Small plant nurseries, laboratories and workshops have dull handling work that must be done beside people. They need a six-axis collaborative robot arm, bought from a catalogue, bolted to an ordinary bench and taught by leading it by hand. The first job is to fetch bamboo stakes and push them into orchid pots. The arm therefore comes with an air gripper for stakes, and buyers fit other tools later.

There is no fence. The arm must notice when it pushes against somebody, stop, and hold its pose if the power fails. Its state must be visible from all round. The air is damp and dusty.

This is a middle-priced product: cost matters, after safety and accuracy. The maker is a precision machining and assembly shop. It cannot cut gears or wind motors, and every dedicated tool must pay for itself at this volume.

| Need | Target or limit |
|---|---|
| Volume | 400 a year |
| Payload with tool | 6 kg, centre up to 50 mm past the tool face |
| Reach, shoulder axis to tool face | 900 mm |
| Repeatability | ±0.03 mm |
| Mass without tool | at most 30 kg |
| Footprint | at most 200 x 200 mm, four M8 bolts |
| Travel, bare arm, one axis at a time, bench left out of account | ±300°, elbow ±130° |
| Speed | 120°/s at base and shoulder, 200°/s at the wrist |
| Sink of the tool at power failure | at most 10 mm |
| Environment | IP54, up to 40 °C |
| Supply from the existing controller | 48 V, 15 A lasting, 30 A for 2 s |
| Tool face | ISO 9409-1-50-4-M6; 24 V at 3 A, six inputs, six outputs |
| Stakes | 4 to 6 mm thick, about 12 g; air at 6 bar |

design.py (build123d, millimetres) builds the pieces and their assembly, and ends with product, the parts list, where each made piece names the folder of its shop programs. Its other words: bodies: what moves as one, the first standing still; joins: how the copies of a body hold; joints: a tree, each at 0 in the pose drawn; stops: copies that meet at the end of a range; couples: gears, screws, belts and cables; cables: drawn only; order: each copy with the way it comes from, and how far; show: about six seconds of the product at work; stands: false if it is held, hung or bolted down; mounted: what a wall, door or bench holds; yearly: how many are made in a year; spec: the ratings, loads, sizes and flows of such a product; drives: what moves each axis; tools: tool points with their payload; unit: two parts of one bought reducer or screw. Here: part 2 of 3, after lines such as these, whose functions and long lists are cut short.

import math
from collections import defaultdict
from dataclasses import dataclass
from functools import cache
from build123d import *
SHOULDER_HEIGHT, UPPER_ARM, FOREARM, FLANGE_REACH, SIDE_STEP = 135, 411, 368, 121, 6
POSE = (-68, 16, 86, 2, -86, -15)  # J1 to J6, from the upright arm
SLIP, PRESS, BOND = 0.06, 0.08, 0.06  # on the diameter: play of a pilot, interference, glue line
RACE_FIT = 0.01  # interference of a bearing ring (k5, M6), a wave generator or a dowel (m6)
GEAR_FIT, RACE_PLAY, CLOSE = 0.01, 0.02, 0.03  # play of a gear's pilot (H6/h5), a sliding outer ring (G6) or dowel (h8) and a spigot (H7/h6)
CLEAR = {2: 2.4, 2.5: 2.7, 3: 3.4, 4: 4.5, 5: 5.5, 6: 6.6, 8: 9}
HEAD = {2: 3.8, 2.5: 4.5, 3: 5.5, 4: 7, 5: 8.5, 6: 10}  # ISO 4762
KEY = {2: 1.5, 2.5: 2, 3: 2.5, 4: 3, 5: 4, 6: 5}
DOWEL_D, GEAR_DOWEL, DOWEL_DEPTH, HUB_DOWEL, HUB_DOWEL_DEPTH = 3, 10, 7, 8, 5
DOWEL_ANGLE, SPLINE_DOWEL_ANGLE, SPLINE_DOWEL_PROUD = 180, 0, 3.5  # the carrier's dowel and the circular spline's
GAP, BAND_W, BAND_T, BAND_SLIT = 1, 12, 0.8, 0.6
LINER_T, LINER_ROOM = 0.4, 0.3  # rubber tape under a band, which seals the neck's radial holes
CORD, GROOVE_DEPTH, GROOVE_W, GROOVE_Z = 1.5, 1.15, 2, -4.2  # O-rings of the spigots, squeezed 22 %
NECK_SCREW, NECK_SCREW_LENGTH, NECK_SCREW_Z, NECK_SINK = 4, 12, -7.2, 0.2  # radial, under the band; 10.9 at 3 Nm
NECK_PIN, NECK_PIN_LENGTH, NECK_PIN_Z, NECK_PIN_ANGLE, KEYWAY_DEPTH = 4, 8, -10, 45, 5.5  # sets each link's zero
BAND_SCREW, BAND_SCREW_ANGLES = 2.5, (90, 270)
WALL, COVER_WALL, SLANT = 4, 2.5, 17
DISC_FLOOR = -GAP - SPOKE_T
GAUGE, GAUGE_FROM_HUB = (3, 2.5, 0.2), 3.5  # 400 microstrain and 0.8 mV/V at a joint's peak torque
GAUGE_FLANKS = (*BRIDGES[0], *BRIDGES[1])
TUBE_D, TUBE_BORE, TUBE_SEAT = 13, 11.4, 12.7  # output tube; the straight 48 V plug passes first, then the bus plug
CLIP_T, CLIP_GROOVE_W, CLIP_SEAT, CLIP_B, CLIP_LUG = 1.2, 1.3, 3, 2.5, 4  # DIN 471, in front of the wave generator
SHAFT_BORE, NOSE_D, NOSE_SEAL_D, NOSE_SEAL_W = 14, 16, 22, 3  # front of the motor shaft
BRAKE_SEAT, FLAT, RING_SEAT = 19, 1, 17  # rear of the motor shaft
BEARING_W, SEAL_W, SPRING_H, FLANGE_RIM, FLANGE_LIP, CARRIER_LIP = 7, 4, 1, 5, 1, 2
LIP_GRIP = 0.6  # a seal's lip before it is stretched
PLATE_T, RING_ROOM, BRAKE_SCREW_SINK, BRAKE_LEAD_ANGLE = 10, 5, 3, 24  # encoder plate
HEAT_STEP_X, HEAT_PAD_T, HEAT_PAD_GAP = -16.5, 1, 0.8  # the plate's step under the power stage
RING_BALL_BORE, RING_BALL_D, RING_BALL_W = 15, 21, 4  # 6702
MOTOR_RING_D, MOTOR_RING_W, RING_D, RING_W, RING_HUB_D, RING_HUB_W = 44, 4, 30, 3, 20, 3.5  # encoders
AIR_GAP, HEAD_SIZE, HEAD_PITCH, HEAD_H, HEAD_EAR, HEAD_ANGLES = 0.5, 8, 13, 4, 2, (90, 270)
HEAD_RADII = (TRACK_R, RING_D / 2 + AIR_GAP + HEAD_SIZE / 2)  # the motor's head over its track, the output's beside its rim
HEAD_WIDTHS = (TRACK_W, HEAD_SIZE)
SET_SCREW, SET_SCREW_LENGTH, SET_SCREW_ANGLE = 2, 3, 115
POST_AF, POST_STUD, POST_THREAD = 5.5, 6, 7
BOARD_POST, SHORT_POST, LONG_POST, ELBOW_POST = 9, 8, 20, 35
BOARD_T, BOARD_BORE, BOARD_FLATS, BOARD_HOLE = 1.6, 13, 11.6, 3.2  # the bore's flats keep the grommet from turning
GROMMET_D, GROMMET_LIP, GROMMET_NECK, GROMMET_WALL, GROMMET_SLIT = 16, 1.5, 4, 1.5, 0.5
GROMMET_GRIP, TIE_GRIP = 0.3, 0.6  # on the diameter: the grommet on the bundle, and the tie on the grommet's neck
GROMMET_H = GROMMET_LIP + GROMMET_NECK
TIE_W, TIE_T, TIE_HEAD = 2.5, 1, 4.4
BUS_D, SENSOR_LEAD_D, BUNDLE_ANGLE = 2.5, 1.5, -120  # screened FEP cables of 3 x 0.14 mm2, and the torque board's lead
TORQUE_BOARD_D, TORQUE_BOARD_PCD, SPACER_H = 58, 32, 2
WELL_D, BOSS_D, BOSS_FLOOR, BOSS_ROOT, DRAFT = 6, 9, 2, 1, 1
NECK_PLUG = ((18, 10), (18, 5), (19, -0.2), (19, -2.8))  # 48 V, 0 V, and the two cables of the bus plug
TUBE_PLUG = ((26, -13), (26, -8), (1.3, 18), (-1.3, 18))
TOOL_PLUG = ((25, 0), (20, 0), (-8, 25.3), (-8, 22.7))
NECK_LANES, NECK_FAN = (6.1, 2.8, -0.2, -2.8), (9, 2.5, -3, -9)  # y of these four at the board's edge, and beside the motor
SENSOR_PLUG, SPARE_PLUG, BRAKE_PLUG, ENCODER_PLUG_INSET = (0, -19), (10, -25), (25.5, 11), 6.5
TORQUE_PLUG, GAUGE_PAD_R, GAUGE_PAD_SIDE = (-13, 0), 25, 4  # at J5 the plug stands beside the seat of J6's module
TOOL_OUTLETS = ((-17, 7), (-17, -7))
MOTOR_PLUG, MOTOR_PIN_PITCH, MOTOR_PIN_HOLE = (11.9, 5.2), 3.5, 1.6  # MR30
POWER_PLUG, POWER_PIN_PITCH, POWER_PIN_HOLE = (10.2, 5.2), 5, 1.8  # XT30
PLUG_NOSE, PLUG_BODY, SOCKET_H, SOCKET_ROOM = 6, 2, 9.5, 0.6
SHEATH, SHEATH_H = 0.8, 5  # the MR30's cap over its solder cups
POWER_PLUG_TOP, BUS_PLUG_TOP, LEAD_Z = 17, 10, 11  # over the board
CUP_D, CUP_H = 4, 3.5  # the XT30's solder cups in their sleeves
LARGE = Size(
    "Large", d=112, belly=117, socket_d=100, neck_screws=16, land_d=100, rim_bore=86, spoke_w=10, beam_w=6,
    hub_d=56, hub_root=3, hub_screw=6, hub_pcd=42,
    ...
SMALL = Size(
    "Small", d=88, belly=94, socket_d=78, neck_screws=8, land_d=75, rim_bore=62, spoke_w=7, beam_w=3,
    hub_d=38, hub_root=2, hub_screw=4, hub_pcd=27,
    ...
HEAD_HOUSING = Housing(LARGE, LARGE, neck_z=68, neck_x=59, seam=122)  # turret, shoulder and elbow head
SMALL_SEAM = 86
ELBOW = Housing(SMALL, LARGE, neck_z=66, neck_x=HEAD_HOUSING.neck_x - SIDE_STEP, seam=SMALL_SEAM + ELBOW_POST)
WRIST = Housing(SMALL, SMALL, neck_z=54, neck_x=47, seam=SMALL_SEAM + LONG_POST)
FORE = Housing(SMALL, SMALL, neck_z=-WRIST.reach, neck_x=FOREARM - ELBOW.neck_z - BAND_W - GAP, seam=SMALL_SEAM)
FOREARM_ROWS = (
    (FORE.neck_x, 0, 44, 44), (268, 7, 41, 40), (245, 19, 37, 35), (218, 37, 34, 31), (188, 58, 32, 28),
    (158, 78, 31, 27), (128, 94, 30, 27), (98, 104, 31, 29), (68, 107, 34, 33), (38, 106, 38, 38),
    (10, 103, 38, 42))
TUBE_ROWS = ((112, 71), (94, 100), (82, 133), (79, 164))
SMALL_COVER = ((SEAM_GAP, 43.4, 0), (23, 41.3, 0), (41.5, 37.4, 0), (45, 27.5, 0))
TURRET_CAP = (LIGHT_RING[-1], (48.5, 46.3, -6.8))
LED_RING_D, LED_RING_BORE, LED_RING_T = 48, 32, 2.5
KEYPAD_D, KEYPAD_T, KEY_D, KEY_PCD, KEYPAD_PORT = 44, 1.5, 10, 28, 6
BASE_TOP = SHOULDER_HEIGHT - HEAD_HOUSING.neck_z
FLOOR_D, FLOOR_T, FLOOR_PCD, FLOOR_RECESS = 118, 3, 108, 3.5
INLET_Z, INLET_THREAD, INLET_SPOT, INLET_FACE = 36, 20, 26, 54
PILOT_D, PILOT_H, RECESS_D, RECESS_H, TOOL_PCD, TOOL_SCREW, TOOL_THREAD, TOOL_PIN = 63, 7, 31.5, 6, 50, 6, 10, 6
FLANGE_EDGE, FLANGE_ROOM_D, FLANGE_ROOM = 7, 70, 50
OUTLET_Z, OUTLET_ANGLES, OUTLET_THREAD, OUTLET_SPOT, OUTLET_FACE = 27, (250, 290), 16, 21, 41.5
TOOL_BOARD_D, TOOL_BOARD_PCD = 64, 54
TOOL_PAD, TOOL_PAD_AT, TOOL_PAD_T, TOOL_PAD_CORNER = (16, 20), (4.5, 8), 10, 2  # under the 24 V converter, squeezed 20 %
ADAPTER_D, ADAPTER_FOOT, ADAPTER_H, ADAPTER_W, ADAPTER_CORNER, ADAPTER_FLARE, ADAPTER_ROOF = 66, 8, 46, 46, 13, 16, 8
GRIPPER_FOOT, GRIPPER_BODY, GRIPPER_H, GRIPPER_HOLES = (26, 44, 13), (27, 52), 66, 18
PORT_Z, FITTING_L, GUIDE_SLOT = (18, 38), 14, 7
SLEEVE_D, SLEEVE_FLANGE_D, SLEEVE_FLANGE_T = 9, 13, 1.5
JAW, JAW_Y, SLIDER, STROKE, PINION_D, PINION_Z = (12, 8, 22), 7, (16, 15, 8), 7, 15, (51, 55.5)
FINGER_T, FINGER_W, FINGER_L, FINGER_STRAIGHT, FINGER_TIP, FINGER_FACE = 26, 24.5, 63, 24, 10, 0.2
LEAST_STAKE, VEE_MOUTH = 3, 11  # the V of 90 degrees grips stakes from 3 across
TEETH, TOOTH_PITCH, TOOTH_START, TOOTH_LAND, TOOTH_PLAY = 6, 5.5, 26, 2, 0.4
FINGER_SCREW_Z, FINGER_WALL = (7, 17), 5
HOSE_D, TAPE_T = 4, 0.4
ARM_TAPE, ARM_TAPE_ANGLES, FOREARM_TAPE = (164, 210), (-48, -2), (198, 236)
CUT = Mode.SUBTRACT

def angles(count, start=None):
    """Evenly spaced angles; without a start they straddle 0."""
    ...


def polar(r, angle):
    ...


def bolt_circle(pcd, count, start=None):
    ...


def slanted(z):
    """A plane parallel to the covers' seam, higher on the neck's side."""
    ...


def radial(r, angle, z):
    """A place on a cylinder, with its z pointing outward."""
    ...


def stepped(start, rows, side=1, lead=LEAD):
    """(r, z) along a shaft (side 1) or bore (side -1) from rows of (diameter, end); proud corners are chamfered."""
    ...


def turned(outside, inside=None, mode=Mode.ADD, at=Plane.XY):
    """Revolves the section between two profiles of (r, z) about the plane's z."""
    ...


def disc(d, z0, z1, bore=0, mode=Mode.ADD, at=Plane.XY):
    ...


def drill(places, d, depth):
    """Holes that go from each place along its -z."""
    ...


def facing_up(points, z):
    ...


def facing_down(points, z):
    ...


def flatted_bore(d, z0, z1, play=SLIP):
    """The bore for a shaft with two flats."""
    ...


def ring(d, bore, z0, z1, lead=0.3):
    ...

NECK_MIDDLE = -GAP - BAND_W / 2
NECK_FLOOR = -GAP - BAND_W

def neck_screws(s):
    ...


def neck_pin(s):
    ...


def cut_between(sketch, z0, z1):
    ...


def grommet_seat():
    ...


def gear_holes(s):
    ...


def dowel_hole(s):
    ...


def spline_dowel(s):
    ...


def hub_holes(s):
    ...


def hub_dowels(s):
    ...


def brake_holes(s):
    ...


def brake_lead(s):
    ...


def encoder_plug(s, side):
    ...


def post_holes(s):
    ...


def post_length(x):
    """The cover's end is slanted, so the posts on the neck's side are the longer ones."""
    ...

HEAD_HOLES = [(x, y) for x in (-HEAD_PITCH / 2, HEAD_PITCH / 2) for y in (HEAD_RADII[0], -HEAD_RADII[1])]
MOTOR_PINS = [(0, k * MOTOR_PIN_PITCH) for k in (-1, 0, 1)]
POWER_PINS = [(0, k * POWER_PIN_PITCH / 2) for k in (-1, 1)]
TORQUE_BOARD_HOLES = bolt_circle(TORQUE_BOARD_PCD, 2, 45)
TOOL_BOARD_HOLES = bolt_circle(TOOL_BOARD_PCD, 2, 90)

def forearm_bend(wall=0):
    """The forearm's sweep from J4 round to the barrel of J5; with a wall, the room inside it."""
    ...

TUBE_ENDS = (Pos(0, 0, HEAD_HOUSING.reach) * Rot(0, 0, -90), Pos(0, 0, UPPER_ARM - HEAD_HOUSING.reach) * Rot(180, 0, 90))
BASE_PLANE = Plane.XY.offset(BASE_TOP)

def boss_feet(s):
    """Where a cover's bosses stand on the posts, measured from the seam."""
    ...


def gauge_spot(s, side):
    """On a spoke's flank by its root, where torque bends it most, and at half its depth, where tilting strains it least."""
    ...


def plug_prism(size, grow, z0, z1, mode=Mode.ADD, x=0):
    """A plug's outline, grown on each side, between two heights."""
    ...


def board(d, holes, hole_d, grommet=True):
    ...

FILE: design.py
def drive_board(s):
    with BuildPart() as part:
        add(board(s.board_d, post_holes(s), BOARD_HOLE))
        drill(facing_up([(-s.lead_r, y) for _, y in MOTOR_PINS], BOARD_T), MOTOR_PIN_HOLE, BOARD_T)
        drill(facing_up([*NECK_PLUG[:2], *TUBE_PLUG[:2]], BOARD_T), POWER_PIN_HOLE, BOARD_T)
    return part.part


def make_large_drive_board():
    return drive_board(LARGE)


def make_small_drive_board():
    return drive_board(SMALL)


def make_torque_board():
    holes = [(x, -y) for x, y in TORQUE_BOARD_HOLES]  # it lies face down
    return board(TORQUE_BOARD_D, holes, CLEAR[2.5])


def make_tool_board():
    with BuildPart() as part:
        add(board(TOOL_BOARD_D, TOOL_BOARD_HOLES, BOARD_HOLE, grommet=False))
        drill(facing_up(TOOL_PLUG[:2], BOARD_T), POWER_PIN_HOLE, BOARD_T)
    return part.part


def make_tool_heat_pad():
    """Soft silicone gap filler of 3 W/mK, between the tool board and the flange's floor."""
    with BuildPart() as part:
        with BuildSketch():
            RectangleRounded(*TOOL_PAD, TOOL_PAD_CORNER)
        extrude(amount=TOOL_PAD_T)
    return part.part


def grommet_neck(s):
    return s.bundle_d - GROMMET_GRIP + 2 * GROMMET_WALL


def grommet_body(s):
    with BuildPart() as part:
        turned(stepped(-GROMMET_LIP, [(GROMMET_D, 0)], 1, 0.3))
        extrude(grommet_seat(), BOARD_T)
        turned(stepped(BOARD_T, [(GROMMET_D, BOARD_T + GROMMET_LIP), (grommet_neck(s), BOARD_T + GROMMET_H)], 1, 0.3))
    return part.part


def grommet_way(s):
    """The bore for the bundle, and the slit that lets it in."""
    with BuildSketch(mode=Mode.PRIVATE) as way:
        Circle((s.bundle_d - GROMMET_GRIP) / 2)
        Rectangle(GROMMET_SLIT, GROMMET_D / 2 + 1, align=(Align.CENTER, Align.MIN))
    return way.sketch


def grommet(s):
    """Goes round the threaded harness and into a board's bore. A cable tie draws its neck tight on the cores."""
    with BuildPart() as part:
        add(grommet_body(s))
        cut_between(grommet_way(s), -GROMMET_LIP, BOARD_T + GROMMET_H)
    return part.part


def make_large_grommet():
    return grommet(LARGE)


def make_small_grommet():
    return grommet(SMALL)


# ---------------------------------------------------------------- bought parts of the joint modules


def make_output_bearing_outer(s):
    return ring(s.bearing_d, s.race_d + 0.2, s.output + 1, s.flange_front)


def make_output_bearing_inner(s):
    with BuildPart() as part:
        add(ring(s.race_d, TUBE_D + 1, s.output, s.flange_front - 1))
        drill(facing_down(hub_holes(s), s.output), s.hub_screw, 10)
        drill(facing_down(hub_dowels(s), s.output), DOWEL_D, HUB_DOWEL_DEPTH)
    return part.part


def make_circular_spline(s):
    outside = [(s.flange_d, s.mouth), (s.mouth_d - GEAR_FIT, s.gear_end)]
    inside = [(s.race_d + 2, s.cam - 1), (s.cup_d + 0.2, s.gear_end)]
    with BuildPart() as part:
        turned(stepped(s.flange_front, outside), stepped(s.flange_front, inside, -1))
        drill(facing_up(gear_holes(s), s.mouth), CLEAR[s.gear_screw], s.mouth)
        drill(facing_up([spline_dowel(s)], s.mouth), DOWEL_D, s.mouth)
    return part.part


def make_flexspline(s):
    z, r, hub, bore = s.flange_front, s.cup_d / 2, s.hub_pcd / 2, TUBE_D / 2 + 1
    boss = z + NOSE_SEAL_W
    with BuildPart() as part:
        turned([(hub, z - 1), (hub, z), (r, z), (r, s.gear_end - 1)],
               [(bore, z - 1), (bore, boss), (hub, boss), (hub, z + 0.6), (r - 0.6, z + 0.6), (r - 0.6, s.gear_end - 1)])
        disc(NOSE_SEAL_D, z, boss, mode=CUT)
    return part.part


def make_wave_generator(s):
    with BuildPart() as part:
        disc(s.cup_d - 1.4, s.cam, s.cam + s.cam_w)
        flatted_bore(s.journal - 1, s.cam, s.cam + s.cam_w, 0)
        disc(s.journal - 0.4, s.cam + s.cam_w - 0.3, s.cam + s.cam_w, mode=CUT)
    return part.part


def make_stator(s):
    with BuildPart() as part:
        add(ring(s.stator_d - BOND, s.rotor_d + 1, s.stator, s.stator_end))
        add(ring(s.stator_d - 4, s.coil_bore, s.stator - s.end_turns, s.stator_end + s.end_turns, 1))
    return part.part


def make_rotor(s):
    return ring(s.rotor_d, s.shaft_d, s.stator, s.stator_end)


def make_ball_inner(s):
    return ring(s.journal + 3.8, s.journal, 0, BEARING_W)


def make_ball_outer(s):
    return ring(s.ball_d, s.journal + 4, 0, BEARING_W)


def make_wave_spring(s):
    return ring(s.ball_d - 0.6, s.ball_d - 5, s.spring, s.front_ball, 0)  # three waves, pressed from 2.5 to 1


def make_lip_seal(shaft, d, width):
    """Its open side, which faces the grease or the weather, lies on z = 0."""
    r, lip, web = (d + PRESS) / 2, (shaft - LIP_GRIP) / 2, width - 1.5
    with BuildPart() as part:
        turned(stepped(0, [(2 * r, width)], 1, 0.3),
               [(r - 1, 0), (r - 1, web), (lip + 1.2, web), (lip + 1.2, 0.5), (lip, 1), (lip + 0.6, width)])
    return part.part


def make_o_ring(s):
    with BuildPart() as part:
        Torus((s.o_ring + CORD) / 2, CORD / 2)
    return part.part


def make_band_liner(s):
    with BuildPart() as part:
        disc(s.band_seat + 2 * LINER_T, NECK_FLOOR, -GAP, s.band_seat)
        drill([radial(s.d / 2, 0, NECK_MIDDLE)], BAND_SCREW, 2)
    return part.part


def make_circlip(s):
    """DIN 471, as it sits in its groove."""
    r = s.clip_groove / 2
    lugs = [(r + CLIP_LUG / 2 - 0.5, side * (CLIP_LUG / 2 + 0.5)) for side in (1, -1)]
    with BuildPart() as part:
        with BuildSketch():
            with Locations((-0.5, 0)):
                Circle(r + CLIP_B - 0.5)
            with Locations(*lugs):
                Circle(CLIP_LUG / 2)
                Circle(1, mode=CUT)
            Circle(r, mode=CUT)
            Rectangle(2 * r, 1.6, align=(Align.MIN, Align.CENTER), mode=CUT)
        extrude(amount=CLIP_T)
    return part.part


def make_brake(s):
    """Magnet body, armature and springs; the disc runs in the room at its front."""
    with BuildPart() as part:
        disc(s.brake_d, s.brake, s.plate, BRAKE_SEAT + 8)
        disc(s.brake_pcd - 7, s.brake + 1.9, s.brake + 5.1, mode=CUT)
        drill(facing_up(brake_holes(s), s.plate), CLEAR[3], s.brake_w)
    return part.part


def make_brake_disc(s):
    with BuildPart() as part:
        disc(s.brake_pcd - 8, s.brake + 2, s.brake + 5)
        disc(BRAKE_SEAT + 6, s.brake + 1, s.brake + 10)
        flatted_bore(BRAKE_SEAT, s.brake, s.plate)
    return part.part


MOTOR_RING_SCREW = radial((RING_SEAT - CLOSE) / 2 + SET_SCREW_LENGTH, 0, MOTOR_RING_W / 2)
OUTPUT_RING_SCREW = radial((TUBE_SEAT - CLOSE) / 2 + SET_SCREW_LENGTH, 0, AIR_GAP + RING_W + RING_HUB_W / 2)


def make_motor_encoder_ring():
    """Its track lies on the rear face; its steel back is turned to the brake."""
    with BuildPart() as part:
        add(ring(MOTOR_RING_D, RING_SEAT, 0, MOTOR_RING_W))
        drill([MOTOR_RING_SCREW * Pos(0, 0, 1)], SET_SCREW, SET_SCREW_LENGTH + 2)
        drill([MOTOR_RING_SCREW * Pos(0, 0, 13)], CLEAR[SET_SCREW], 12)
    return part.part


def make_output_encoder_ring():
    """Its track lies on the rim, between the spigot for its bearing and the hub; z = 0 is the encoder plate's face."""
    start = RING_ROOM - PLATE_T
    rows = [(RING_BALL_BORE + RACE_FIT, start + RING_BALL_W), (RING_BALL_BORE + 2, AIR_GAP), (RING_D, AIR_GAP + RING_W),
            (RING_HUB_D, AIR_GAP + RING_W + RING_HUB_W)]
    with BuildPart() as part:
        turned(stepped(start, rows, 1, 0.3), stepped(start, [(TUBE_SEAT, rows[-1][1])], -1))
        drill([OUTPUT_RING_SCREW * Pos(0, 0, 1)], SET_SCREW, SET_SCREW_LENGTH + 2)
    return part.part


def make_read_head(width, nose=0):
    """The motor's head has a nose that looks down through the plate."""
    with BuildPart() as part:
        with BuildSketch():
            RectangleRounded(width, HEAD_PITCH + 5, 2)
        extrude(amount=HEAD_EAR)
        with BuildSketch():
            Rectangle(width, HEAD_SIZE)
        extrude(amount=HEAD_H)
        if nose:
            disc(width - 0.2, -nose, 0)
        drill(facing_up(bolt_circle(HEAD_PITCH, 2), HEAD_EAR), CLEAR[2], HEAD_EAR)
    return part.part


def make_strain_gauge():
    with BuildPart() as part:
        Box(*GAUGE, align=(Align.CENTER, Align.CENTER, Align.MIN))
    return part.part


def make_motor_plug():
    with BuildPart() as part:
        shoulder = SHEATH_H + PLUG_BODY
        plug_prism(MOTOR_PLUG, SHEATH, 0, SHEATH_H)
        plug_prism(MOTOR_PLUG, 0, SHEATH_H, shoulder)
        plug_prism(MOTOR_PLUG, -0.7, shoulder, shoulder + PLUG_NOSE)
    return part.part


def make_board_socket(size, pins, hole):
    """Stands on z = 0, with its pins through the board."""
    with BuildPart() as part:
        plug_prism(size, 0, 0, SOCKET_H)
        plug_prism(size, -0.6, SOCKET_H - PLUG_NOSE, SOCKET_H, CUT)
        with BuildSketch(), Locations(*pins):
            Circle(hole / 2 - 0.05)
        extrude(amount=-BOARD_T - 1)
    return part.part


def make_power_plug():
    """As it sits in its socket. The cores leave straight back, so that they trail it through an output tube."""
    with BuildPart() as part:
        plug_prism(POWER_PLUG, 0, SOCKET_H, POWER_PLUG_TOP - CUP_H)
        plug_prism(POWER_PLUG, -0.58, SOCKET_H - PLUG_NOSE + 0.5, SOCKET_H)
        with BuildSketch(Plane.XY.offset(POWER_PLUG_TOP)), Locations(*POWER_PINS):
            Circle(CUP_D / 2)
        extrude(amount=-CUP_H)
    return part.part


def make_cable_tie(s):
    """Drawn tight on a grommet's neck and cut off at its head."""
    bore = grommet_neck(s) - TIE_GRIP
    with BuildPart() as part:
        disc(bore + 2 * TIE_T, -TIE_W / 2, TIE_W / 2, bore)
        with Locations((bore / 2 + TIE_GRIP / 2, 0)):
            Box(TIE_HEAD - 1, TIE_HEAD, TIE_HEAD, align=(Align.MIN, Align.CENTER, Align.CENTER))
    return part.part


def make_post(length):
    with BuildPart() as part:
        with BuildSketch():
            RegularPolygon(POST_AF / 2, 6, major_radius=False)
        extrude(amount=length)
        disc(3, -POST_STUD, 0)
        drill([Pos(0, 0, length)], 3, POST_THREAD)
    return part.part


def make_connector(thread, length, collar, nose, height):
    """A round panel socket; its collar bears on z = 0."""
    with BuildPart() as part:
        with BuildSketch():
            RegularPolygon(collar / 2, 6)
        extrude(amount=4)
        disc(thread, -length, 0)
        turned(stepped(3, [(nose, height)]))
        disc(nose - 3, height - 6, height, nose - 5, mode=CUT)
        drill(facing_up(bolt_circle(nose - 8.5, 8), height), 1, 5)
    return part.part


def make_keypad():
    with BuildPart() as part:
        disc(KEYPAD_D, 0, KEYPAD_T)
        with BuildSketch(Plane.XY.offset(KEYPAD_T)), Locations((0, 0), *bolt_circle(KEY_PCD, 4, 0)):
            Circle(KEY_D / 2)
        extrude(amount=1.5, taper=15)
    return part.part


def make_screw(d, length, head="cap"):
    """ISO 4762 cap, ISO 10642 countersunk or ISO 7380 button head."""
    shank = [(0.4 * d, -length), (d / 2, 0.1 * d - length)]
    top = {"cap": [(d / 2, 0), (HEAD[d] / 2, 0), (HEAD[d] / 2, d)],
           "countersunk": [(d / 2, -0.62 * d), (1.12 * d, 0)],
           "button": [(d / 2, 0), (0.94 * d, 0), (0.86 * d, 0.22 * d), (0.4 * d, 0.56 * d)]}[head]
    with BuildPart() as part:
        turned(shank + top)
        with BuildSketch(Plane.XY.offset(top[-1][1])):
            RegularPolygon(KEY[d] / 2 - (head != "cap") / 4, 6, major_radius=False)
        extrude(amount=-0.4 * d, mode=CUT)
    return part.part


def make_set_screw(d, length):
    """ISO 4026."""
    with BuildPart() as part:
        turned([(0.38 * d, -length), (d / 2, 0.12 * d - length), (d / 2, 0)])
        with BuildSketch():
            RegularPolygon(0.225 * d, 6, major_radius=False)
        extrude(amount=-0.6 * d, mode=CUT)
    return part.part


def make_dowel(d, length, fit=RACE_FIT):
    with BuildPart() as part:
        turned(stepped(0, [(d + fit, length)], 1, 0.3))
    return part.part


# ---------------------------------------------------------------- gripper


def make_adapter():
    """Fits ISO 9409-1-50-4-M6; the four channels let the screws down to the foot."""
    with BuildPart() as part:
        r = ADAPTER_D / 2
        turned([(r, 0), (r, 2), (r - 1, ADAPTER_FOOT), (ADAPTER_W / 2 - 1, ADAPTER_FLARE)])
        with BuildSketch():
            RectangleRounded(ADAPTER_W, ADAPTER_W, ADAPTER_CORNER)
        extrude(amount=ADAPTER_H)
        turned(stepped(2 - RECESS_H, [(RECESS_D - 0.3, 1)]))
        with BuildSketch(Plane.XY.offset(ADAPTER_FOOT)), PolarLocations(TOOL_PCD / 2 + 5, 4, 45):
            SlotCenterToCenter(10, SLEEVE_FLANGE_D + 0.6)
        extrude(amount=ADAPTER_H, mode=CUT)
        drill(facing_down(bolt_circle(TOOL_PCD, 4), 0), SLEEVE_D + 0.2, ADAPTER_FOOT)
        drill(facing_down([(TOOL_PCD / 2, 0)], 0), TOOL_PIN + 0.2, DOWEL_DEPTH)
        holes = facing_down(bolt_circle(GRIPPER_HOLES, 2), -RECESS_H)
        drill(holes, CLEAR[5], ADAPTER_H + RECESS_H)
        drill(holes, HEAD[5] + 1.5, ADAPTER_H + RECESS_H - ADAPTER_ROOF)
    return part.part


def make_adapter_sleeve():
    """Takes the screw's preload; its flange holds the adapter's foot down."""
    rows = [(SLEEVE_D, ADAPTER_FOOT), (SLEEVE_FLANGE_D, ADAPTER_FOOT + SLEEVE_FLANGE_T)]
    with BuildPart() as part:
        turned(stepped(0, rows, 1, 0.2), stepped(0, [(CLEAR[TOOL_SCREW], rows[-1][1])], -1, 0.2))
    return part.part


def gripper_ports():
    return [radial(GRIPPER_BODY[1] / 2, 270, z) for z in PORT_Z]


def make_gripper_body():
    with BuildPart() as part:
        with BuildSketch():
            RectangleRounded(*GRIPPER_FOOT[:2], 2)
        extrude(amount=GRIPPER_FOOT[2])
        with BuildSketch(Plane.XY.offset(GRIPPER_FOOT[2])):
            RectangleRounded(*GRIPPER_BODY, 2)
        extrude(amount=GRIPPER_H - GRIPPER_FOOT[2])
        with BuildSketch(Plane.XY.offset(GRIPPER_H - 2)):
            Rectangle(SLIDER[0] + 0.1, 2 * (SLIDER[1] + STROKE))
            Rectangle(GUIDE_SLOT, GRIPPER_BODY[1])
        extrude(amount=-SLIDER[2] - 0.1, mode=CUT)
        with BuildSketch(Plane.XY.offset(GRIPPER_H)):
            Rectangle(JAW[0] + 0.2, 2 * (SLIDER[1] + STROKE))
            Rectangle(GUIDE_SLOT, GRIPPER_BODY[1])
        extrude(amount=-2, mode=CUT)
        drill(facing_down(bolt_circle(GRIPPER_HOLES, 2), 0), 5, 10)
        drill(gripper_ports(), 5, 6)
        disc(PINION_D + 0.6, PINION_Z[0], PINION_Z[1] + 0.5, 4, CUT)
    return part.part


def finger_screws(y):
    return [radial(y, 90, z) for z in FINGER_SCREW_Z]


JAW_BACK = JAW_Y + JAW[1] / 2


def make_gripper_jaw():
    """Its origin is the middle of the gripper's top face."""
    with BuildPart() as part:
        with Locations((0, 0.5, -2.05)):
            Box(SLIDER[0], SLIDER[1] - 0.5, SLIDER[2], align=(Align.CENTER, Align.MIN, Align.MAX))
        with Locations((0, JAW_Y, -3)):
            Box(JAW[0], JAW[1], JAW[2] + 3, align=(Align.CENTER, Align.CENTER, Align.MIN))
        drill(finger_screws(JAW_BACK), 4, JAW[1])
    return part.part


def make_finger():
    """Slips over a jaw. Teeth carry the flanks of its V on into pockets of the other finger, and gather a bowed stake."""
    apex, half = LEAST_STAKE / math.sqrt(2), VEE_MOUTH / 2
    tooth = [(apex - 1, 1), (half, apex - half), (half + TOOTH_LAND, apex - half), (half + TOOTH_LAND, 1)]
    floor, back = half - apex + TOOTH_PLAY, half + TOOTH_LAND + TOOTH_PLAY
    pocket = [(apex - 2 * TOOTH_PLAY, 0), (back, 0), (back, floor), (half - TOOTH_PLAY, floor)]
    with BuildPart() as part:
        with BuildSketch(Plane.YZ) as side:
            with BuildLine():
                Polyline((FINGER_TIP, FINGER_L), (FINGER_FACE, FINGER_L), (FINGER_FACE, 0.5), (FINGER_W, 0.5),
                         (FINGER_W, FINGER_STRAIGHT))
                TangentArc((FINGER_W, FINGER_STRAIGHT), (FINGER_TIP, FINGER_L), tangent=(0, 1))
            make_face()
            fillet(side.vertices().group_by(Axis.Y)[-1].sort_by(Axis.X)[-1], 8)
        extrude(amount=FINGER_T / 2, both=True)
        with Locations((0, JAW_BACK, 0)):
            Box(JAW[0] + 0.4, JAW[1] + 0.4, JAW[2] + 0.5, align=(Align.CENTER, Align.MAX, Align.MIN), mode=CUT)
        with BuildSketch(Plane.XY.offset(TOOTH_START - 1)):
            Rectangle(LEAST_STAKE, LEAST_STAKE, rotation=45)
        extrude(amount=FINGER_L, mode=CUT)
        for k in range(TEETH):
            level, hand = Plane.XY.offset(TOOTH_START + (k + 0.5) * TOOTH_PITCH), (-1) ** k
            for outline, way, height, mode in ((tooth, hand, TOOTH_PITCH - 3 * TOOTH_PLAY, Mode.ADD),
                                               (pocket, -hand, TOOTH_PITCH - TOOTH_PLAY, CUT)):
                with BuildSketch(level):
                    Polygon(*[(way * x, y) for x, y in outline[::way]], align=None)
                extrude(amount=height / 2, both=True, mode=mode)
        drill(finger_screws(FINGER_W), CLEAR[4], FINGER_W - JAW_BACK)
        drill(finger_screws(FINGER_W), HEAD[4] + 1, FINGER_W - JAW_BACK - FINGER_WALL)
    return part.part


def make_fitting():
    with BuildPart() as part:
        with BuildSketch():
            RegularPolygon(4, 6, major_radius=False)
        extrude(amount=5)
        turned([(2.5, -4), (2.5, 0)])
        turned(stepped(5, [(8, FITTING_L)]))
        drill([Pos(0, 0, FITTING_L)], 4.2, 8)
        drill([Pos(0, 0, FITTING_L)], 2.5, FITTING_L + 4)
    return part.part


HOSE_R = TUBE_ROWS[-1][0] / 2 + HOSE_D / 2 + 0.4


def make_arm_tape():
    """Wound round the waist and over the two hoses, which climb at a slant."""
    with BuildPart() as part:
        for grow, mode in ((TAPE_T, Mode.ADD), (0, CUT)):
            r, top = TUBE_ROWS[-1][0] / 2 + 0.05 + grow, HOSE_R + HOSE_D / 2 + 0.5 + grow
            with BuildSketch(Plane.XY.offset(ARM_TAPE[0]).rotated((0, 0, ARM_TAPE_ANGLES[0]))):
                with BuildLine():
                    ThreePointArc(polar(r, 36), (-r, 0), polar(r, -36))
                    Polyline(polar(r, -36), (top, -5), (top, 5), polar(r, 36))
                make_face()
            way, twist = (0, 0, ARM_TAPE[1] - ARM_TAPE[0]), ARM_TAPE_ANGLES[1] - ARM_TAPE_ANGLES[0]
            add(Solid.extrude_linear_with_rotation(part.pending_faces.pop(), (0, 0, ARM_TAPE[0]), way, twist), mode=mode)
    return part.part

def make_forearm_tape():
    with BuildPart() as part:
        add(forearm_bend(-TAPE_T - 0.1))
        split(bisect_by=Plane.YZ.offset(FOREARM_TAPE[0]))
        split(bisect_by=Plane.YZ.offset(FOREARM_TAPE[1]), keep=Keep.BOTTOM)
        add(forearm_bend(-0.05), mode=CUT)
    return part.part


# ---------------------------------------------------------------- frames

LINKS = ("base", "turret", "upper arm", "elbow", "forearm", "wrist", "flange")
J1 = Rot(0, 0, POSE[0])
J2 = J1 * Pos(0, 0, SHOULDER_HEIGHT) * Rot(0, POSE[1], 0)
J3 = J2 * Pos(0, -SIDE_STEP, UPPER_ARM) * Rot(0, POSE[2], 0)
J4 = J3 * Rot(0, 0, POSE[3])
J5 = J4 * Pos(0, 0, FOREARM) * Rot(0, POSE[4], 0)
J6 = J5 * Rot(0, 0, POSE[5])
UP, DOWN, LEFT, RIGHT = (0, 0, 1), (0, 0, -1), (0, 1, 0), (0, -1, 0)
AXES = ((J1, UP), (J2, LEFT), (J3, LEFT), (J4, UP), (J5, LEFT), (J6, UP))

HOUSED = (  # each module's front face, on the link that houses it
    J1 * Plane((0, 0, BASE_TOP), RIGHT, UP).location,
    J2 * Plane((0, -HEAD_HOUSING.reach, 0), UP, RIGHT).location,
    J2 * Plane((0, -HEAD_HOUSING.reach, UPPER_ARM), DOWN, RIGHT).location,
    J3 * Plane((0, 0, ELBOW.neck_z), RIGHT, DOWN).location,
    J4 * Plane((0, -WRIST.reach, FOREARM), DOWN, RIGHT).location,
    J5 * Plane((0, 0, WRIST.neck_z), RIGHT, DOWN).location)
DRIVEN = (  # the same faces, on the link that holds the torque disc
    BASE_PLANE.location,
    HOUSED[0] * HEAD_HOUSING.neck_plane.location,
    HOUSED[3] * ELBOW.neck_plane.location,
    HOUSED[4] * FORE.neck_plane.location,
    HOUSED[5] * WRIST.neck_plane.location,
    J6 * Plane((0, 0, WRIST.neck_z), LEFT, DOWN).location)
ARM_TUBE = J2 * Pos(0, -HEAD_HOUSING.reach - HEAD_HOUSING.neck_z, 0)
TOOL = J6 * Pos(0, 0, FLANGE_REACH)
GRIPPER = TOOL * Pos(0, 0, ADAPTER_H)

JOINTS = (  # housing, its piece, its link, the torque disc's link, band, where the band's screw sits
    (HEAD_HOUSING, "Large housing", "turret", "base", "Large silver band", 90),
    (HEAD_HOUSING, "Large housing", "upper arm", "turret", "Large silver band", 90),
    (HEAD_HOUSING, "Large housing", "upper arm", "elbow", "Large silver band", 90),
    (ELBOW, "Elbow housing", "elbow", "forearm", "Small dark band", 270),
    (FORE, "Forearm", "forearm", "wrist", "Small silver band", 270),
    (WRIST, "Wrist housing", "wrist", "flange", "Small dark band", 90))


def point(frame, at=(0, 0, 0)):
    return [round(v, 4) for v in (frame * Pos(*at)).position]


def heading(frame, way=UP):
    return [round(v, 7) for v in (frame * Pos(*way)).position - frame.position]


# ---------------------------------------------------------------- places, joins and order of assembly

PLACES, BODIES, JOINS = defaultdict(list), {link: [] for link in LINKS}, []


class Stage:
    """Steps of assembly. Places are given in the stage's frame; each copy comes along the z of its place."""

    def __init__(self, name, frame, body):
        self.name, self.frame, self.body, self.steps = name, frame, body, []

    def copy(self, piece, place=Location(), body=None):
        PLACES[piece].append(self.frame * place)
        name = f"{piece}-{len(PLACES[piece])}"
        BODIES.setdefault(body or self.body, []).append(name)
        return name

    def step(self, names, way, place=Location(), travel=180):
        self.steps.append({"put": names, "from": heading(self.frame * place, way), "travel": travel})

    def put(self, piece, way=UP, place=Location(), body=None, travel=180, **joins):
        name = self.copy(piece, place, body)
        self.step([name], way, place, travel)
        JOINS.extend([name, other, how] for how, other in joins.items())
        return name

    def put_all(self, piece, places, travel=60, **joins):
        names = [self.copy(piece, place) for place in places]
        self.step(names, UP, places[0], travel)
        JOINS.extend([name, other, how] for name in names for how, other in joins.items())

    def wrap(self, piece, how, place=Location(), **joins):
        name = self.copy(piece, place)
        self.steps.append({"put": [name], "in_place": how})
        JOINS.extend([name, other, join] for join, other in joins.items())
        return name

    def take(self, stage, way, travel=180):
        self.steps.append({"group": stage.name, "steps": stage.steps})
        self.step(["@" + stage.name], way, travel=travel)

    def at(self, frame, body):
        """The same list of steps, seen from another frame and body."""
        other = Stage(self.name, frame, body)
        other.steps = self.steps
        return other


def build_rotor(name, s, frame, link):
    rotor = Stage(f"{name} rotor", frame, f"{name} rotor")
    shaft, races = rotor.put(f"{s.name} motor shaft"), []
    rotor.put(f"{s.name} rotor", DOWN, glue=shaft)
    for z, way in ((s.front_ball, DOWN), (s.rear_ball, UP)):
        inner = rotor.copy(f"{s.name} bearing inner ring", Pos(0, 0, z))
        races.append(rotor.copy(f"{s.name} bearing outer ring", Pos(0, 0, z), link))
        rotor.step([inner, races[-1]], way)
        JOINS.append([inner, shaft, "press"])
    return rotor, shaft, races


def build_gear(name, s, frame, link, driven):
    """The reducer without its wave generator, its dowels, and the seal that closes its grease room round the shaft's nose."""
    gear = Stage(f"{name} gear", frame, link)
    output = gear.at(*driven)
    cup = output.copy(f"{s.name} flexspline")
    spline, race = gear.copy(f"{s.name} circular spline"), output.copy(f"{s.name} output bearing inner ring")
    gear.step([spline, gear.copy(f"{s.name} output bearing outer ring"), race, cup], DOWN)
    gear.put("Gear dowel", UP, Pos(*spline_dowel(s), s.mouth + SPLINE_DOWEL_PROUD - GEAR_DOWEL), travel=60, press=spline)
    # The hub's dowels slip in by hand and are set with retaining compound: a press would load the rollers or the diaphragm.
    output.put_all("Hub dowel", facing_down(hub_dowels(s), s.output + HUB_DOWEL / 2), glue=race)
    output.put("Nose seal", DOWN, facing_down([(0, 0)], s.flange_front + NOSE_SEAL_W)[0], press=cup)
    return gear


def build_encoders(name, s, frame, link, ring_frame):
    """The plate with the output ring in its bearing, and both heads; a feeler gauge sets the output head's gap."""
    unit = Stage(f"{name} encoders", frame, link)
    output, seat = unit.at(*ring_frame), Pos(0, 0, s.plate + RING_ROOM)
    plate = unit.put(f"{s.name} encoder plate")
    outer, inner = unit.copy("Encoder bearing outer ring", seat), output.copy("Encoder bearing inner ring", seat)
    unit.step([outer, inner], DOWN)
    JOINS.append([outer, plate, "press"])
    output.put("Output encoder ring", UP, Pos(0, 0, s.deck), press=inner)
    for piece, angle, r in zip(("Motor read head", "Output read head"), HEAD_ANGLES, HEAD_RADII):
        unit.put(piece, UP, Rot(0, 0, angle) * Pos(r, 0, s.deck))
    unit.put_all("Read head screw", facing_up(HEAD_HOLES, s.deck + HEAD_EAR))
    unit.put(f"{s.name} heat pad", UP, Pos(0, 0, s.board - HEAT_PAD_GAP), glue=plate)
    return unit, plate


def build_module(name, s, frame, link, driven, ring_frame):
    """Motor, gear, brake and encoders; driven and ring_frame are the frame and body of the torque disc and the output ring."""
    module = Stage(f"{name} module", frame, link)
    cup = module.put(f"{s.name} carrier")
    module.put(f"{s.name} stator", DOWN, glue=cup)
    # The rotor goes in on a mandrel through its bore, which keeps the magnets off the stator. Both outer rings slide
    # into their seats, and a weak retaining compound holds them once the wave spring has set the preload.
    rotor, shaft, races = build_rotor(name, s, frame, link)
    module.take(rotor, DOWN)
    module.put(f"{s.name} wave spring", DOWN)
    flange = module.put(f"{s.name} bearing flange", DOWN, press=cup)
    JOINS.extend([[races[0], flange, "glue"], [races[1], cup, "glue"]])
    module.put(f"{s.name} shaft seal", DOWN, Pos(0, 0, s.gear_end), press=flange)
    module.put("Gear dowel", DOWN, Pos(*dowel_hole(s)[0], s.mouth), press=cup)
    turning = module.at(frame, rotor.body)
    turning.put(f"{s.name} wave generator", DOWN, press=shaft)  # the shaft's rear end stands on the anvil
    turning.put(f"{s.name} circlip", DOWN, Pos(0, 0, s.cam - CLIP_T), travel=30, snap=shaft)
    module.take(build_gear(name, s, frame, link, driven), DOWN)
    module.step([module.copy(f"{s.name} brake"), rotor.copy(f"{s.name} brake disc")], UP)
    turning.put("Motor encoder ring", UP, Pos(0, 0, s.code_ring))
    turning.put("Ring set screw", UP, Pos(0, 0, s.code_ring) * MOTOR_RING_SCREW, travel=50)
    encoders, plate = build_encoders(name, s, frame, link, ring_frame)
    module.take(encoders, UP)
    module.put_all("Brake screw", facing_up(brake_holes(s), s.deck - BRAKE_SCREW_SINK))
    # The motor's lead hangs out of the carrier's window so far. A spot of silicone keeps its holder in until the board is on.
    lead = Stage(f"{name} motor lead", frame, link)
    plug = lead.put("Motor plug", UP, Pos(-s.lead_r, 0, s.plug))
    lead.put(f"{s.name} plug holder", (1, 0, 0), travel=15, snap=plug, glue=plate)
    module.take(lead, (-1, 0, 0), 15)
    module.put_all("Board post", facing_up(post_holes(s), s.deck))
    return module


def power_place(plug, z):
    """The middle of a 48 V socket, with its y toward the plus pole."""
    plus, minus = Vector(*plug[0], z), Vector(*plug[1], z)
    return Plane((plus + minus) / 2, x_dir=(plus - minus).cross(Vector(UP)), z_dir=UP).location


def thread_harness(stage, k):
    """A joint's finished section goes through its output tube from the front, and is then clamped at both boards."""
    h, _, link, driven = JOINTS[k][:4]
    s, rear, front = h.size, stage.at(HOUSED[k], link), stage.at(DRIVEN[k], driven)
    place = power_place(TUBE_PLUG, s.board_top)
    plug, (x, y, z) = rear.copy("Power plug", place), place.position
    rear.steps.append({"put": [plug], "path": [heading(HOUSED[k], move) for move in ((0, 0, 25), (-x, -y, 0), (0, 0, -z - 115))]})
    JOINS.append([plug, f"Power socket-{2 * k + 2}", "press"])
    for end, seat in ((rear, Pos(0, 0, s.board)), (front, facing_down([(0, 0)], DISC_FLOOR - SPACER_H)[0])):
        sleeve = end.put(f"{s.name} grommet", UP, seat, travel=20)
        end.wrap(f"{s.name} cable tie", "tied", seat * Pos(0, 0, BOARD_T + GROMMET_LIP + TIE_HEAD / 2), tie=sleeve)


def fit_drive(joint, h):
    """Drive board, the cover's posts and its gasket."""
    s, z = h.size, h.size.board_top
    drive = Stage(f"{joint.name} drive", joint.frame * Pos(0, 0, s.board), joint.body)
    card = drive.put(f"{s.name} drive board")
    drive.put("Motor socket", UP, facing_down([(-s.lead_r, 0)], 0)[0], solder=card)
    drive.put_all("Power socket", [power_place(plug, BOARD_T) for plug in (NECK_PLUG, TUBE_PLUG)], solder=card)
    joint.take(drive, UP)
    if h in (ELBOW, WRIST):
        joint.put_all("Elbow post" if h is ELBOW else "Long post", facing_up(post_holes(s), z))
        z += h.seam - SMALL_SEAM
    for piece, length in (("Short post", SHORT_POST), ("Long post", LONG_POST)):
        joint.put_all(piece, facing_up([(x, y) for x, y in post_holes(s) if post_length(x) == length], z))
    joint.put(f"{s.name} gasket", (*polar(1, 90 - SLANT)[:1], 0, polar(1, SLANT)[0]), slanted(h.seam).location,
              glue=joint.steps[0]["put"][0])


def close_joint(joint, k, h):
    """The neighbour's section, fed up beside the module as the neck was joined, is plugged; then the cover goes on."""
    s, seam = h.size, Pos(0, 0, h.seam)
    joint.put("Power plug", UP, power_place(NECK_PLUG, s.board_top), travel=70, press=f"Power socket-{2 * k + 1}")
    lid = Stage(f"J{k + 1} cover", joint.frame * seam, joint.body)
    if k < 2:  # the shoulder's light ring serves the side where the upright arm hides the turret's
        cap = lid.put("Turret cap")
        lid.put("LED ring", DOWN, slanted(TURRET_CAP[0][0]).location, travel=3, glue=cap)
        light = lid.put("Light ring", DOWN, glue=cap)
        lid.put("Turret sleeve", DOWN, glue=light)
        joint.take(lid, UP, 70)
    elif h is WRIST:
        shell = lid.put("Wrist cover")
        lid.put("Keypad", UP, slanted(SMALL_COVER[-1][0]).location, glue=shell)
        joint.take(lid, UP, 70)
    else:
        joint.put(f"{s.name} cover", UP, seam, travel=70)
    joint.put_all("Cover screw", [seam * Pos(x, y, foot + BOSS_FLOOR) for x, y, foot in boss_feet(s)])


O_RING_SEAT = Pos(0, 0, GROOVE_Z + GROOVE_W / 2)


def pin_neck(stage, s, shell, plane=Plane.XY):
    stage.put("Neck pin", UP, plane.location * neck_pin(s) * Pos(0, 0, -NECK_SINK - NECK_PIN_LENGTH), travel=20, press=shell)


def build_joint(k):
    h, piece, link, driven = JOINTS[k][:4]
    name, s = f"J{k + 1}", h.size
    joint, sensor = Stage(name, HOUSED[k], link), Stage(f"{name} torque sensor", DRIVEN[k], driven)
    shell = joint.put(piece)
    pin_neck(joint, h.neck, shell, h.neck_plane)
    # The key reaches the output ring's screw over the housing's rim, or in the deep elbow housing through the neck.
    rear = joint.at(HOUSED[k] * Rot(0, 0, 0 if h is ELBOW else SET_SCREW_ANGLE), driven)
    joint.take(build_module(name, s, HOUSED[k], link, (DRIVEN[k], driven), (rear.frame, driven)), DOWN)
    joint.put_all(f"{s.name} gear screw", facing_down(gear_holes(s), s.flange_front))
    joint.put(f"{s.name} gap seal", DOWN, press=shell)
    wheel = sensor.put(f"{s.name} torque disc")
    sensor.put(f"{s.name} output tube", UP, glue=wheel)
    for angle, side in GAUGE_FLANKS:
        sensor.put("Strain gauge", (0, side, 0), Rot(0, 0, angle) * Pos(gauge_spot(s, side)) * Rot(-90 * side, 0, 0), travel=20, glue=wheel)
    joint.take(sensor, DOWN)
    front, z = joint.at(DRIVEN[k], driven), DISC_FLOOR - SPACER_H
    front.put_all(f"{s.name} hub screw", facing_down(hub_holes(s), DISC_FLOOR + s.hub_screw))
    front.put_all("Board spacer", facing_down(TORQUE_BOARD_HOLES, DISC_FLOOR))
    front.put("Torque board", UP, facing_down([(0, 0)], z)[0])
    front.put_all("Torque board screw", facing_down(TORQUE_BOARD_HOLES, z - BOARD_T))
    rear.put("Ring set screw", UP, Pos(0, 0, s.deck) * OUTPUT_RING_SCREW, travel=70)
    front.wrap(f"{s.name} O-ring", "opened", O_RING_SEAT)
    fit_drive(joint, h)
    if k:  # the first section hangs on the base socket, and is threaded through the open base
        thread_harness(joint, k)
    return joint


def fasten_neck(stage, s, strip, angle):
    for place in neck_screws(s):
        stage.put("Neck screw", UP, place, travel=16)
    stage.wrap(f"{s.name} band liner", "wound", Rot(0, 0, angle))
    stage.wrap(strip, "opened", Rot(0, 0, angle))
    stage.put("Band screw", UP, radial(s.d / 2, angle, NECK_MIDDLE), travel=8)


def build_tool_flange():
    unit = Stage("tool flange", DRIVEN[5], "flange")
    shell = unit.put("Tool flange")
    pin_neck(unit, SMALL, shell)
    posts, z = bolt_circle(TOOL_BOARD_PCD, 2, 0), SHORT_POST - FLANGE_ROOM
    unit.put_all("Short post", facing_up(posts, -FLANGE_ROOM))
    card = Stage("tool board", unit.frame * Pos(0, 0, z) * Rot(0, 0, 90), "flange")
    unit.at(card.frame, "flange").put("Tool heat pad", UP, Pos(*TOOL_PAD_AT, -SHORT_POST), glue=shell)
    inlet = card.put("Power socket", UP, power_place(TOOL_PLUG, BOARD_T), solder=card.put("Tool board"))
    unit.take(card, UP)
    unit.put_all("Tool board screw", facing_up(posts, z + BOARD_T))
    for angle in OUTLET_ANGLES:
        unit.put("Tool socket", UP, radial(OUTLET_FACE, angle, -OUTLET_Z), travel=20)
    unit.at(card.frame, "flange").put("Power plug", UP, power_place(TOOL_PLUG, BOARD_T), travel=70, press=inlet)
    return unit


def build_gripper():
    hand = Stage("gripper", GRIPPER, "flange")
    sides = [hand.at(GRIPPER * Pos(0, 0, GRIPPER_H) * Rot(0, 0, a), body) for a, body in ((0, "right jaw"), (180, "left jaw"))]
    pinion = hand.copy("Gripper pinion", body="pinion")
    hand.step([hand.copy("Gripper body"), pinion, *(side.copy("Gripper jaw") for side in sides)], UP)
    foot = Stage("adapter", TOOL, "flange")
    adapter = foot.put("Adapter")
    foot.put_all("Adapter sleeve", facing_up(bolt_circle(TOOL_PCD, 4), 0), glue=adapter)
    hand.take(foot, DOWN)
    hand.put_all("Gripper screw", facing_down(bolt_circle(GRIPPER_HOLES, 2), -ADAPTER_ROOF))
    pair = Stage("fingers", GRIPPER, "flange")
    for side in sides:
        pair.at(side.frame, side.body).put("Finger", LEFT, travel=30)
    hand.take(pair, UP)
    for side in sides:
        side.put_all("Finger screw", finger_screws(JAW_BACK + FINGER_WALL))
    hand.put_all("Air fitting", gripper_ports())
    return hand


def build_arm():
    arm = Stage("arm", Location(), "base")
    pin_neck(arm, LARGE, arm.put("Base"), BASE_PLANE)
    arm.put("Base socket", UP, radial(INLET_FACE, 90, INLET_Z), travel=30)
    for k, (h, _, _, driven, strip, angle) in enumerate(JOINTS):
        neck = arm.at(DRIVEN[k], driven)
        if k < 2:
            neck.take(build_joint(k), UP, 40)
        else:
            neck.take(build_joint(k + 1) if k < 5 else build_tool_flange(), DOWN, 40)
        fasten_neck(neck, h.size, strip, angle)
        if k == 0:
            thread_harness(arm, k)
            arm.put("Large O-ring", DOWN, Pos(0, 0, FLOOR_RECESS + GROOVE_DEPTH / 2))
            arm.put("Base floor", DOWN, Pos(0, 0, FLOOR_RECESS - FLOOR_T))
            arm.put_all("Floor screw", facing_down(bolt_circle(FLOOR_PCD, 4), FLOOR_RECESS - FLOOR_T))
        if k == 1:
            tube = Stage("upper arm tube", ARM_TUBE, "upper arm")
            tube.put("Upper arm tube")
            for end in TUBE_ENDS:
                tube.wrap("Large O-ring", "opened", end * O_RING_SEAT)
            arm.at(ARM_TUBE, "upper arm").take(tube, UP, 40)
            low, high = (arm.at(frame * HEAD_HOUSING.neck_plane.location, "upper arm") for frame in HOUSED[1:3])
            fasten_neck(low, LARGE, "Large dark band", 90)
            high.take(build_joint(2), DOWN, 40)
            fasten_neck(high, LARGE, "Large dark band", 270)
    for k, (h, _, link, *_) in enumerate(JOINTS):
        close_joint(arm.at(HOUSED[k], link), k, h)
    tool = arm.at(TOOL, "flange")
    tool.put("Tool dowel", UP, Pos(TOOL_PCD / 2, 0, -6), travel=20, press="Tool flange-1")
    tool.take(build_gripper(), UP, 30)
    for angle in angles(4):
        place = Rot(0, 0, angle) * Pos(TOOL_PCD / 2, 0, ADAPTER_FOOT + SLEEVE_FLANGE_T)
        path = [heading(TOOL * place, move) for move in ((0, 0, 20), (30, 0, 0))]
        tool.steps.append({"put": [tool.copy("Adapter screw", place)], "path": path})
    arm.at(ARM_TUBE, "upper arm").wrap("Arm tape", "wound", glue="Upper arm tube-1")
    arm.at(HOUSED[4], "forearm").wrap("Forearm tape", "wound", glue="Forearm-1")
    return arm.steps


ORDER = build_arm()

# ---------------------------------------------------------------- harness and hoses

WIRE_D, WIRE_BEND, LEAD_BEND = 2.5, 8, 4.6
BEND, TWIST_R = 3.05, 3.8  # bend radius in diameters, and how far the cores bow out in a tube
RISES, ARM_LANES = (20, 33, 0, 0), (-2, 6, 2, -6)  # each core's slope from a tube to its plug, and its place across the upper arm
CORES = ("red plastic", "black plastic", "#6a3fa0 plastic", "yellow plastic")  # 48 V; 0 V; CAN and gate line; pulse and brake line


def core_sizes(s):
    return s.core_d, s.core_d, BUS_D, BUS_D, SENSOR_LEAD_D


def bundle(s):
    """Radius and angle of the four cores and the torque board's lead, side by side round a grommet's bore."""
    sizes = core_sizes(s)
    places = [((s.bundle_d - sizes[0]) / 2, BUNDLE_ANGLE)]
    for before, d in zip(sizes, sizes[1:]):
        (q, angle), r, apart = places[-1], (s.bundle_d - d) / 2, (before + d) / 2
        places.append((r, angle + math.degrees(math.acos((r * r + q * q - apart**2) / (2 * r * q)))))
    return places


def way(body, frame, corners, radius=WIRE_BEND):
    """Points and directions along straight runs whose corners are rounded."""
    corners = [Vector(corner) for corner in corners]
    legs = [b - a for a, b in zip(corners, corners[1:])]
    turns = [0, *(math.tan(math.radians(a.get_angle(b)) / 2) for a, b in zip(legs, legs[1:])), 0]
    fits = [min(radius, leg.length / max(a + b, 1e-6)) for leg, a, b in zip(legs, turns, turns[1:])]
    stops = [(corners[0], legs[0])]
    for k in range(1, len(legs)):
        back = min(fits[k - 1], fits[k]) * turns[k]
        stops += [(corners[k] - legs[k - 1].normalized() * back, legs[k - 1]), (corners[k] + legs[k].normalized() * back, legs[k])]
    stops.append((corners[-1], legs[-1]))
    stops = [stop for k, stop in enumerate(stops) if k == 0 or (stop[0] - stops[k - 1][0]).length > 0.5]
    return [[body, point(frame, at), heading(frame, leg.normalized())] for at, leg in stops]


FRONT_CLAMP = DISC_FLOOR - SPACER_H - BOARD_T - GROMMET_H


def plug_top(core):
    return POWER_PLUG_TOP if core < 2 else BUS_PLUG_TOP


def into_plug(plug, core, z, bend, rise=0):
    """The last corners of a core, which arches over into its plug on a board at z."""
    crown = z + plug_top(core) + 0.6 + bend * math.tan(math.radians(45 + rise / 2))
    return [(*plug[core], crown), (*plug[core], z + POWER_PLUG_TOP * (core < 2))]


def neck_run(k, core):
    """From the middle of a housing's neck, past the module and over the drive board's edge to its plug."""
    h, _, link = JOINTS[k][:3]
    s, d, (u, v) = h.size, core_sizes(h.neck)[core], polar(*bundle(h.neck)[core])
    end, y, level = into_plug(NECK_PLUG, core, s.board_top, BEND * d), NECK_LANES[core], h.neck_z + u
    clear = (s.plate_d + d) / 2 + 0.2
    beside = max(math.sqrt(clear**2 - y * y), end[0][0] + 2 * BEND * d)
    corners = [(h.reach + FRONT_CLAMP, -v, level)]
    if h is FORE:
        corners += [(h.neck_x - 15, -v, level)] + [(row[0], y, level + row[1]) for row in FOREARM_ROWS[2:9]]
        corners += [(beside, y, corners[-1][2])]
    else:
        corners += [(clear, -v, level), (max(clear, beside), NECK_FAN[core], h.neck_z + 14)]
    return way(link, HOUSED[k], [*corners, (beside, y, s.deck), (beside, y, end[0][2]), *end], BEND * d)


def tube_run(k, core, end, bend, rise=0):
    """From the front clamp through an output tube, slack and twisted by the joint's angle, and from the rear clamp to a plug."""
    h, _, link, driven = JOINTS[k][:4]
    s, (r, angle) = h.size, bundle(h.size)[core]
    at, (x, y, _) = polar(r, angle), heading(HOUSED[k].inverse() * DRIVEN[k], (1, 0, 0))
    twist, first, last = math.degrees(math.atan2(y, x)), DISC_FLOOR + 15, s.tube_end - 15
    bowed = [(*polar(TWIST_R, angle + twist * (1 - n / 4)), first + (last - first) * n / 4) for n in range(5)]
    knee = end[0][2] - math.dist(at, end[0][:2]) * math.tan(math.radians(rise))
    corners = [(*polar(r, angle + twist), DISC_FLOOR), *bowed, (*at, s.tube_end - 2), (*at, knee), *end]
    return way(driven, DRIVEN[k], [(*at, FRONT_CLAMP + 1), (*at, DISC_FLOOR)]) + way(link, HOUSED[k], corners, bend)[1:]


def core_run(k, core):
    s = JOINTS[k][0].size
    bend, rise = BEND * core_sizes(s)[core], RISES[core]
    return tube_run(k, core, into_plug(TUBE_PLUG, core, s.board_top, bend, rise), bend, rise)


def backward(run):
    return [[body, at, [-v for v in toward]] for body, at, toward in reversed(run)]


def cable(d, finish, *runs):
    return {"d": d, "finish": finish, "through": [stop for run in runs for stop in run]}


TOOL_BOARD = DRIVEN[5] * Pos(0, 0, SHORT_POST + BOARD_T - FLANGE_ROOM) * Rot(0, 0, 90)


TOOL_LOOPS = (((-12, -27, 0), (25, -25, 3)), ((-5, -23, 0), (20, -22, 3)), ((27, 13, 0), (15, 25.3, 1)), ((14, 22.7, 0),))


def tool_run(core):
    """A loop in the flange, long enough to plug the tool board before the flange goes on."""
    (u, v), bend = polar(*bundle(SMALL)[core]), BEND * core_sizes(SMALL)[core]
    clamp = FLANGE_ROOM - SHORT_POST - BOARD_T + FRONT_CLAMP
    low = clamp - bend - 0.6
    loop = [(x, y, low + lift) for x, y, lift in TOOL_LOOPS[core]]
    return way("flange", TOOL_BOARD, [(v, -u, clamp), (v, -u, low), *loop, *into_plug(TOOL_PLUG, core, 0, bend, 20)], bend)


def harness():
    """Seven sections of four cores, from the base socket to the tool board."""
    cables = []
    for core, finish in enumerate(CORES):
        tubes, necks = ([run(k, core) for k in range(6)] for run in (core_run, neck_run))
        u, v = polar(*bundle(LARGE)[core])
        inlet = way("base", Location(), [(u, INLET_FACE - 12, INLET_Z + v), (u, v, INLET_Z + v), (u, v, BASE_TOP + FRONT_CLAMP)], 12 - v)
        waist = way("upper arm", HOUSED[1], [(UPPER_ARM / 2 + x, 0, HEAD_HOUSING.neck_z + ARM_LANES[core]) for x in (-5, 5)])
        sections = (
            (inlet, tubes[0]), (backward(necks[0]), tubes[1]), (backward(necks[1]), waist, necks[2]),
            *((backward(tubes[k]), necks[k + 1]) for k in (2, 3, 4)), (backward(tubes[5]), tool_run(core)))
        cables += [cable(core_sizes(LARGE if n < 4 else SMALL)[core], finish, *runs) for n, runs in enumerate(sections)]
    return cables


def joint_leads(k):
    """Motor, brake, both encoders and the torque board, each to its socket on the drive board; and the gauges' wires."""
    h, _, link, driven = JOINTS[k][:4]
    s, frame, z = h.size, HOUSED[k], DISC_FLOOR - SPACER_H - BOARD_T
    lane, low = polar(*bundle(s)[-1]), FRONT_CLAMP - LEAD_BEND - 0.6
    torque = way(driven, DRIVEN[k], [(*TORQUE_PLUG, z), (*TORQUE_PLUG, low), (*lane, low), (*lane, FRONT_CLAMP)], LEAD_BEND)
    edge, top = s.board_d / 2 + 2.5, s.board_top + LEAD_Z
    down_to = lambda plug: [(*plug, top), (*plug, s.board_top)]
    outside, under = polar(edge, BRAKE_LEAD_ANGLE), s.deck + BOARD_POST / 2
    brake = [(*brake_lead(s), s.plate), (*brake_lead(s), under), (*outside, under), (*outside, top), *down_to(BRAKE_PLUG)]
    sensor = [(lane[0] - 4, lane[1] - 7, top), *down_to(SENSOR_PLUG)]
    coil = min(s.lead_r, s.stator_d / 2 - 3.5)
    phase = [(-coil, s.stator_end + s.end_turns), (-coil, s.rear_ball), (-s.lead_r, s.brake - 2), (-s.lead_r, s.plug)]
    leads = [
        *(cable(s.lead_d, "orange plastic", way(link, frame, [(x, y, level) for x, level in phase])) for _, y in MOTOR_PINS),
        cable(1.1, "grey plastic", way(link, frame, brake, LEAD_BEND)),
        cable(SENSOR_LEAD_D, "grey plastic", torque, tube_run(k, -1, sensor, LEAD_BEND))]
    for side, middle, width in zip((1, -1), HEAD_RADII, HEAD_WIDTHS):
        corners = [(0, side * r, level) for r, level in ((middle + width / 2, s.deck + 2), (edge, s.deck + 2), (edge, top))]
        leads.append(cable(1, "grey plastic", way(link, frame, corners + down_to(encoder_plug(s, side)), LEAD_BEND)))
    rim, floor = TORQUE_BOARD_D / 2 + 0.7, DISC_FLOOR - SPACER_H / 2
    for angle, side in GAUGE_FLANKS:
        r, y, level = gauge_spot(s, side)
        run = [(r, level), *([(r, floor), (rim, floor)] if r < rim else []), (rim, z - 2)]
        corners = [(x, y + side * 0.35, level) for x, level in run] + [(GAUGE_PAD_R, side * GAUGE_PAD_SIDE, z - dip) for dip in (2, 0)]
        leads.append(cable(0.25, "copper", way(driven, DRIVEN[k] * Rot(0, 0, angle), corners, 1)))
    return leads


def other_leads():
    """Light rings, keypad and tool sockets."""
    x, y = SPARE_PLUG
    under_cap = HEAD_HOUSING.seam + TURRET_CAP[0][0] - LED_RING_T + x * math.tan(math.radians(SLANT))
    pad = WRIST.seam + SMALL_COVER[-1][0]
    light = [(y, LARGE.board_top), (y, LARGE.board_top + 10), (-18, under_cap - 6), (-18, under_cap)]
    keys = [(x, y, SMALL.board_top), (x, y, pad - 22), (0, 0, pad - 14), (0, 0, pad)]
    leads = [cable(0.9, finish, way(JOINTS[j][2], HOUSED[j], [(x + k - 1, *at) for at in light]))
             for j in (0, 1) for k, finish in enumerate(CORES[:3])]
    leads.append(cable(1.5, "grey plastic", way("wrist", HOUSED[5], keys)))
    z = FLANGE_ROOM - SHORT_POST - BOARD_T - OUTLET_Z
    for (x, y), angle in zip(TOOL_OUTLETS, OUTLET_ANGLES):
        corners = [(x, y, 0), (x, y, z), (*polar(OUTLET_FACE - 8, angle - 90), z)]
        leads.append(cable(WIRE_D, "grey plastic", way("flange", TOOL_BOARD, corners)))
    return leads


def hose(k):
    """From a port of the gripper, down the wrist, in a slack loop to the upper arm, and on to the valve."""
    z, side = PORT_Z[k], (k - 0.5) * (HOSE_D + 0.2)
    port = -GRIPPER_BODY[1] / 2 - FITTING_L
    out = way("flange", GRIPPER, [(0, port + 7, z), (0, port - 24 - 8 * k, z), (-3, port - 30 - 5 * k, -45)], 30)
    wrist = [(36, -48, 60), (52, -34, 22), (53, -32, -27), (46, -30, -70), (30, -42, -108), (-32, -45, -160), (-105, -34, -180)]
    loop = [(199, 124, 252), (158, 121, 225), (96, 101, 222), (48, 52, 240), (44, 16, 232)]
    (z0, z1), (a0, a1) = ARM_TAPE, ARM_TAPE_ANGLES
    taped = [(*polar(HOSE_R + 0.1, a0 + (a1 - a0) * t + 1.6 * side), z0 + (z1 - z0) * t) for t in (1.1, 0.8, 0.5, 0.2, -0.1)]
    shoulder = [(0, -49, 116), (-24, -57, 72), (-66, -48, 20), (-80, -38, -20)]
    return cable(
        HOSE_D, ("#23303c plastic", "#3d8fc4 plastic")[k], out,
        way("wrist", J5, [(x, y + side, z - side / 2) for x, y, z in wrist], 90),
        way("upper arm", ARM_TUBE, [(x, y, z - side) for x, y, z in loop] + taped + [(x + side, y, z) for x, y, z in shoulder], 90),
        way("base", Location(), [(-196, 36 - side, 81), (-202 + 3 * side, 90, 3)]))
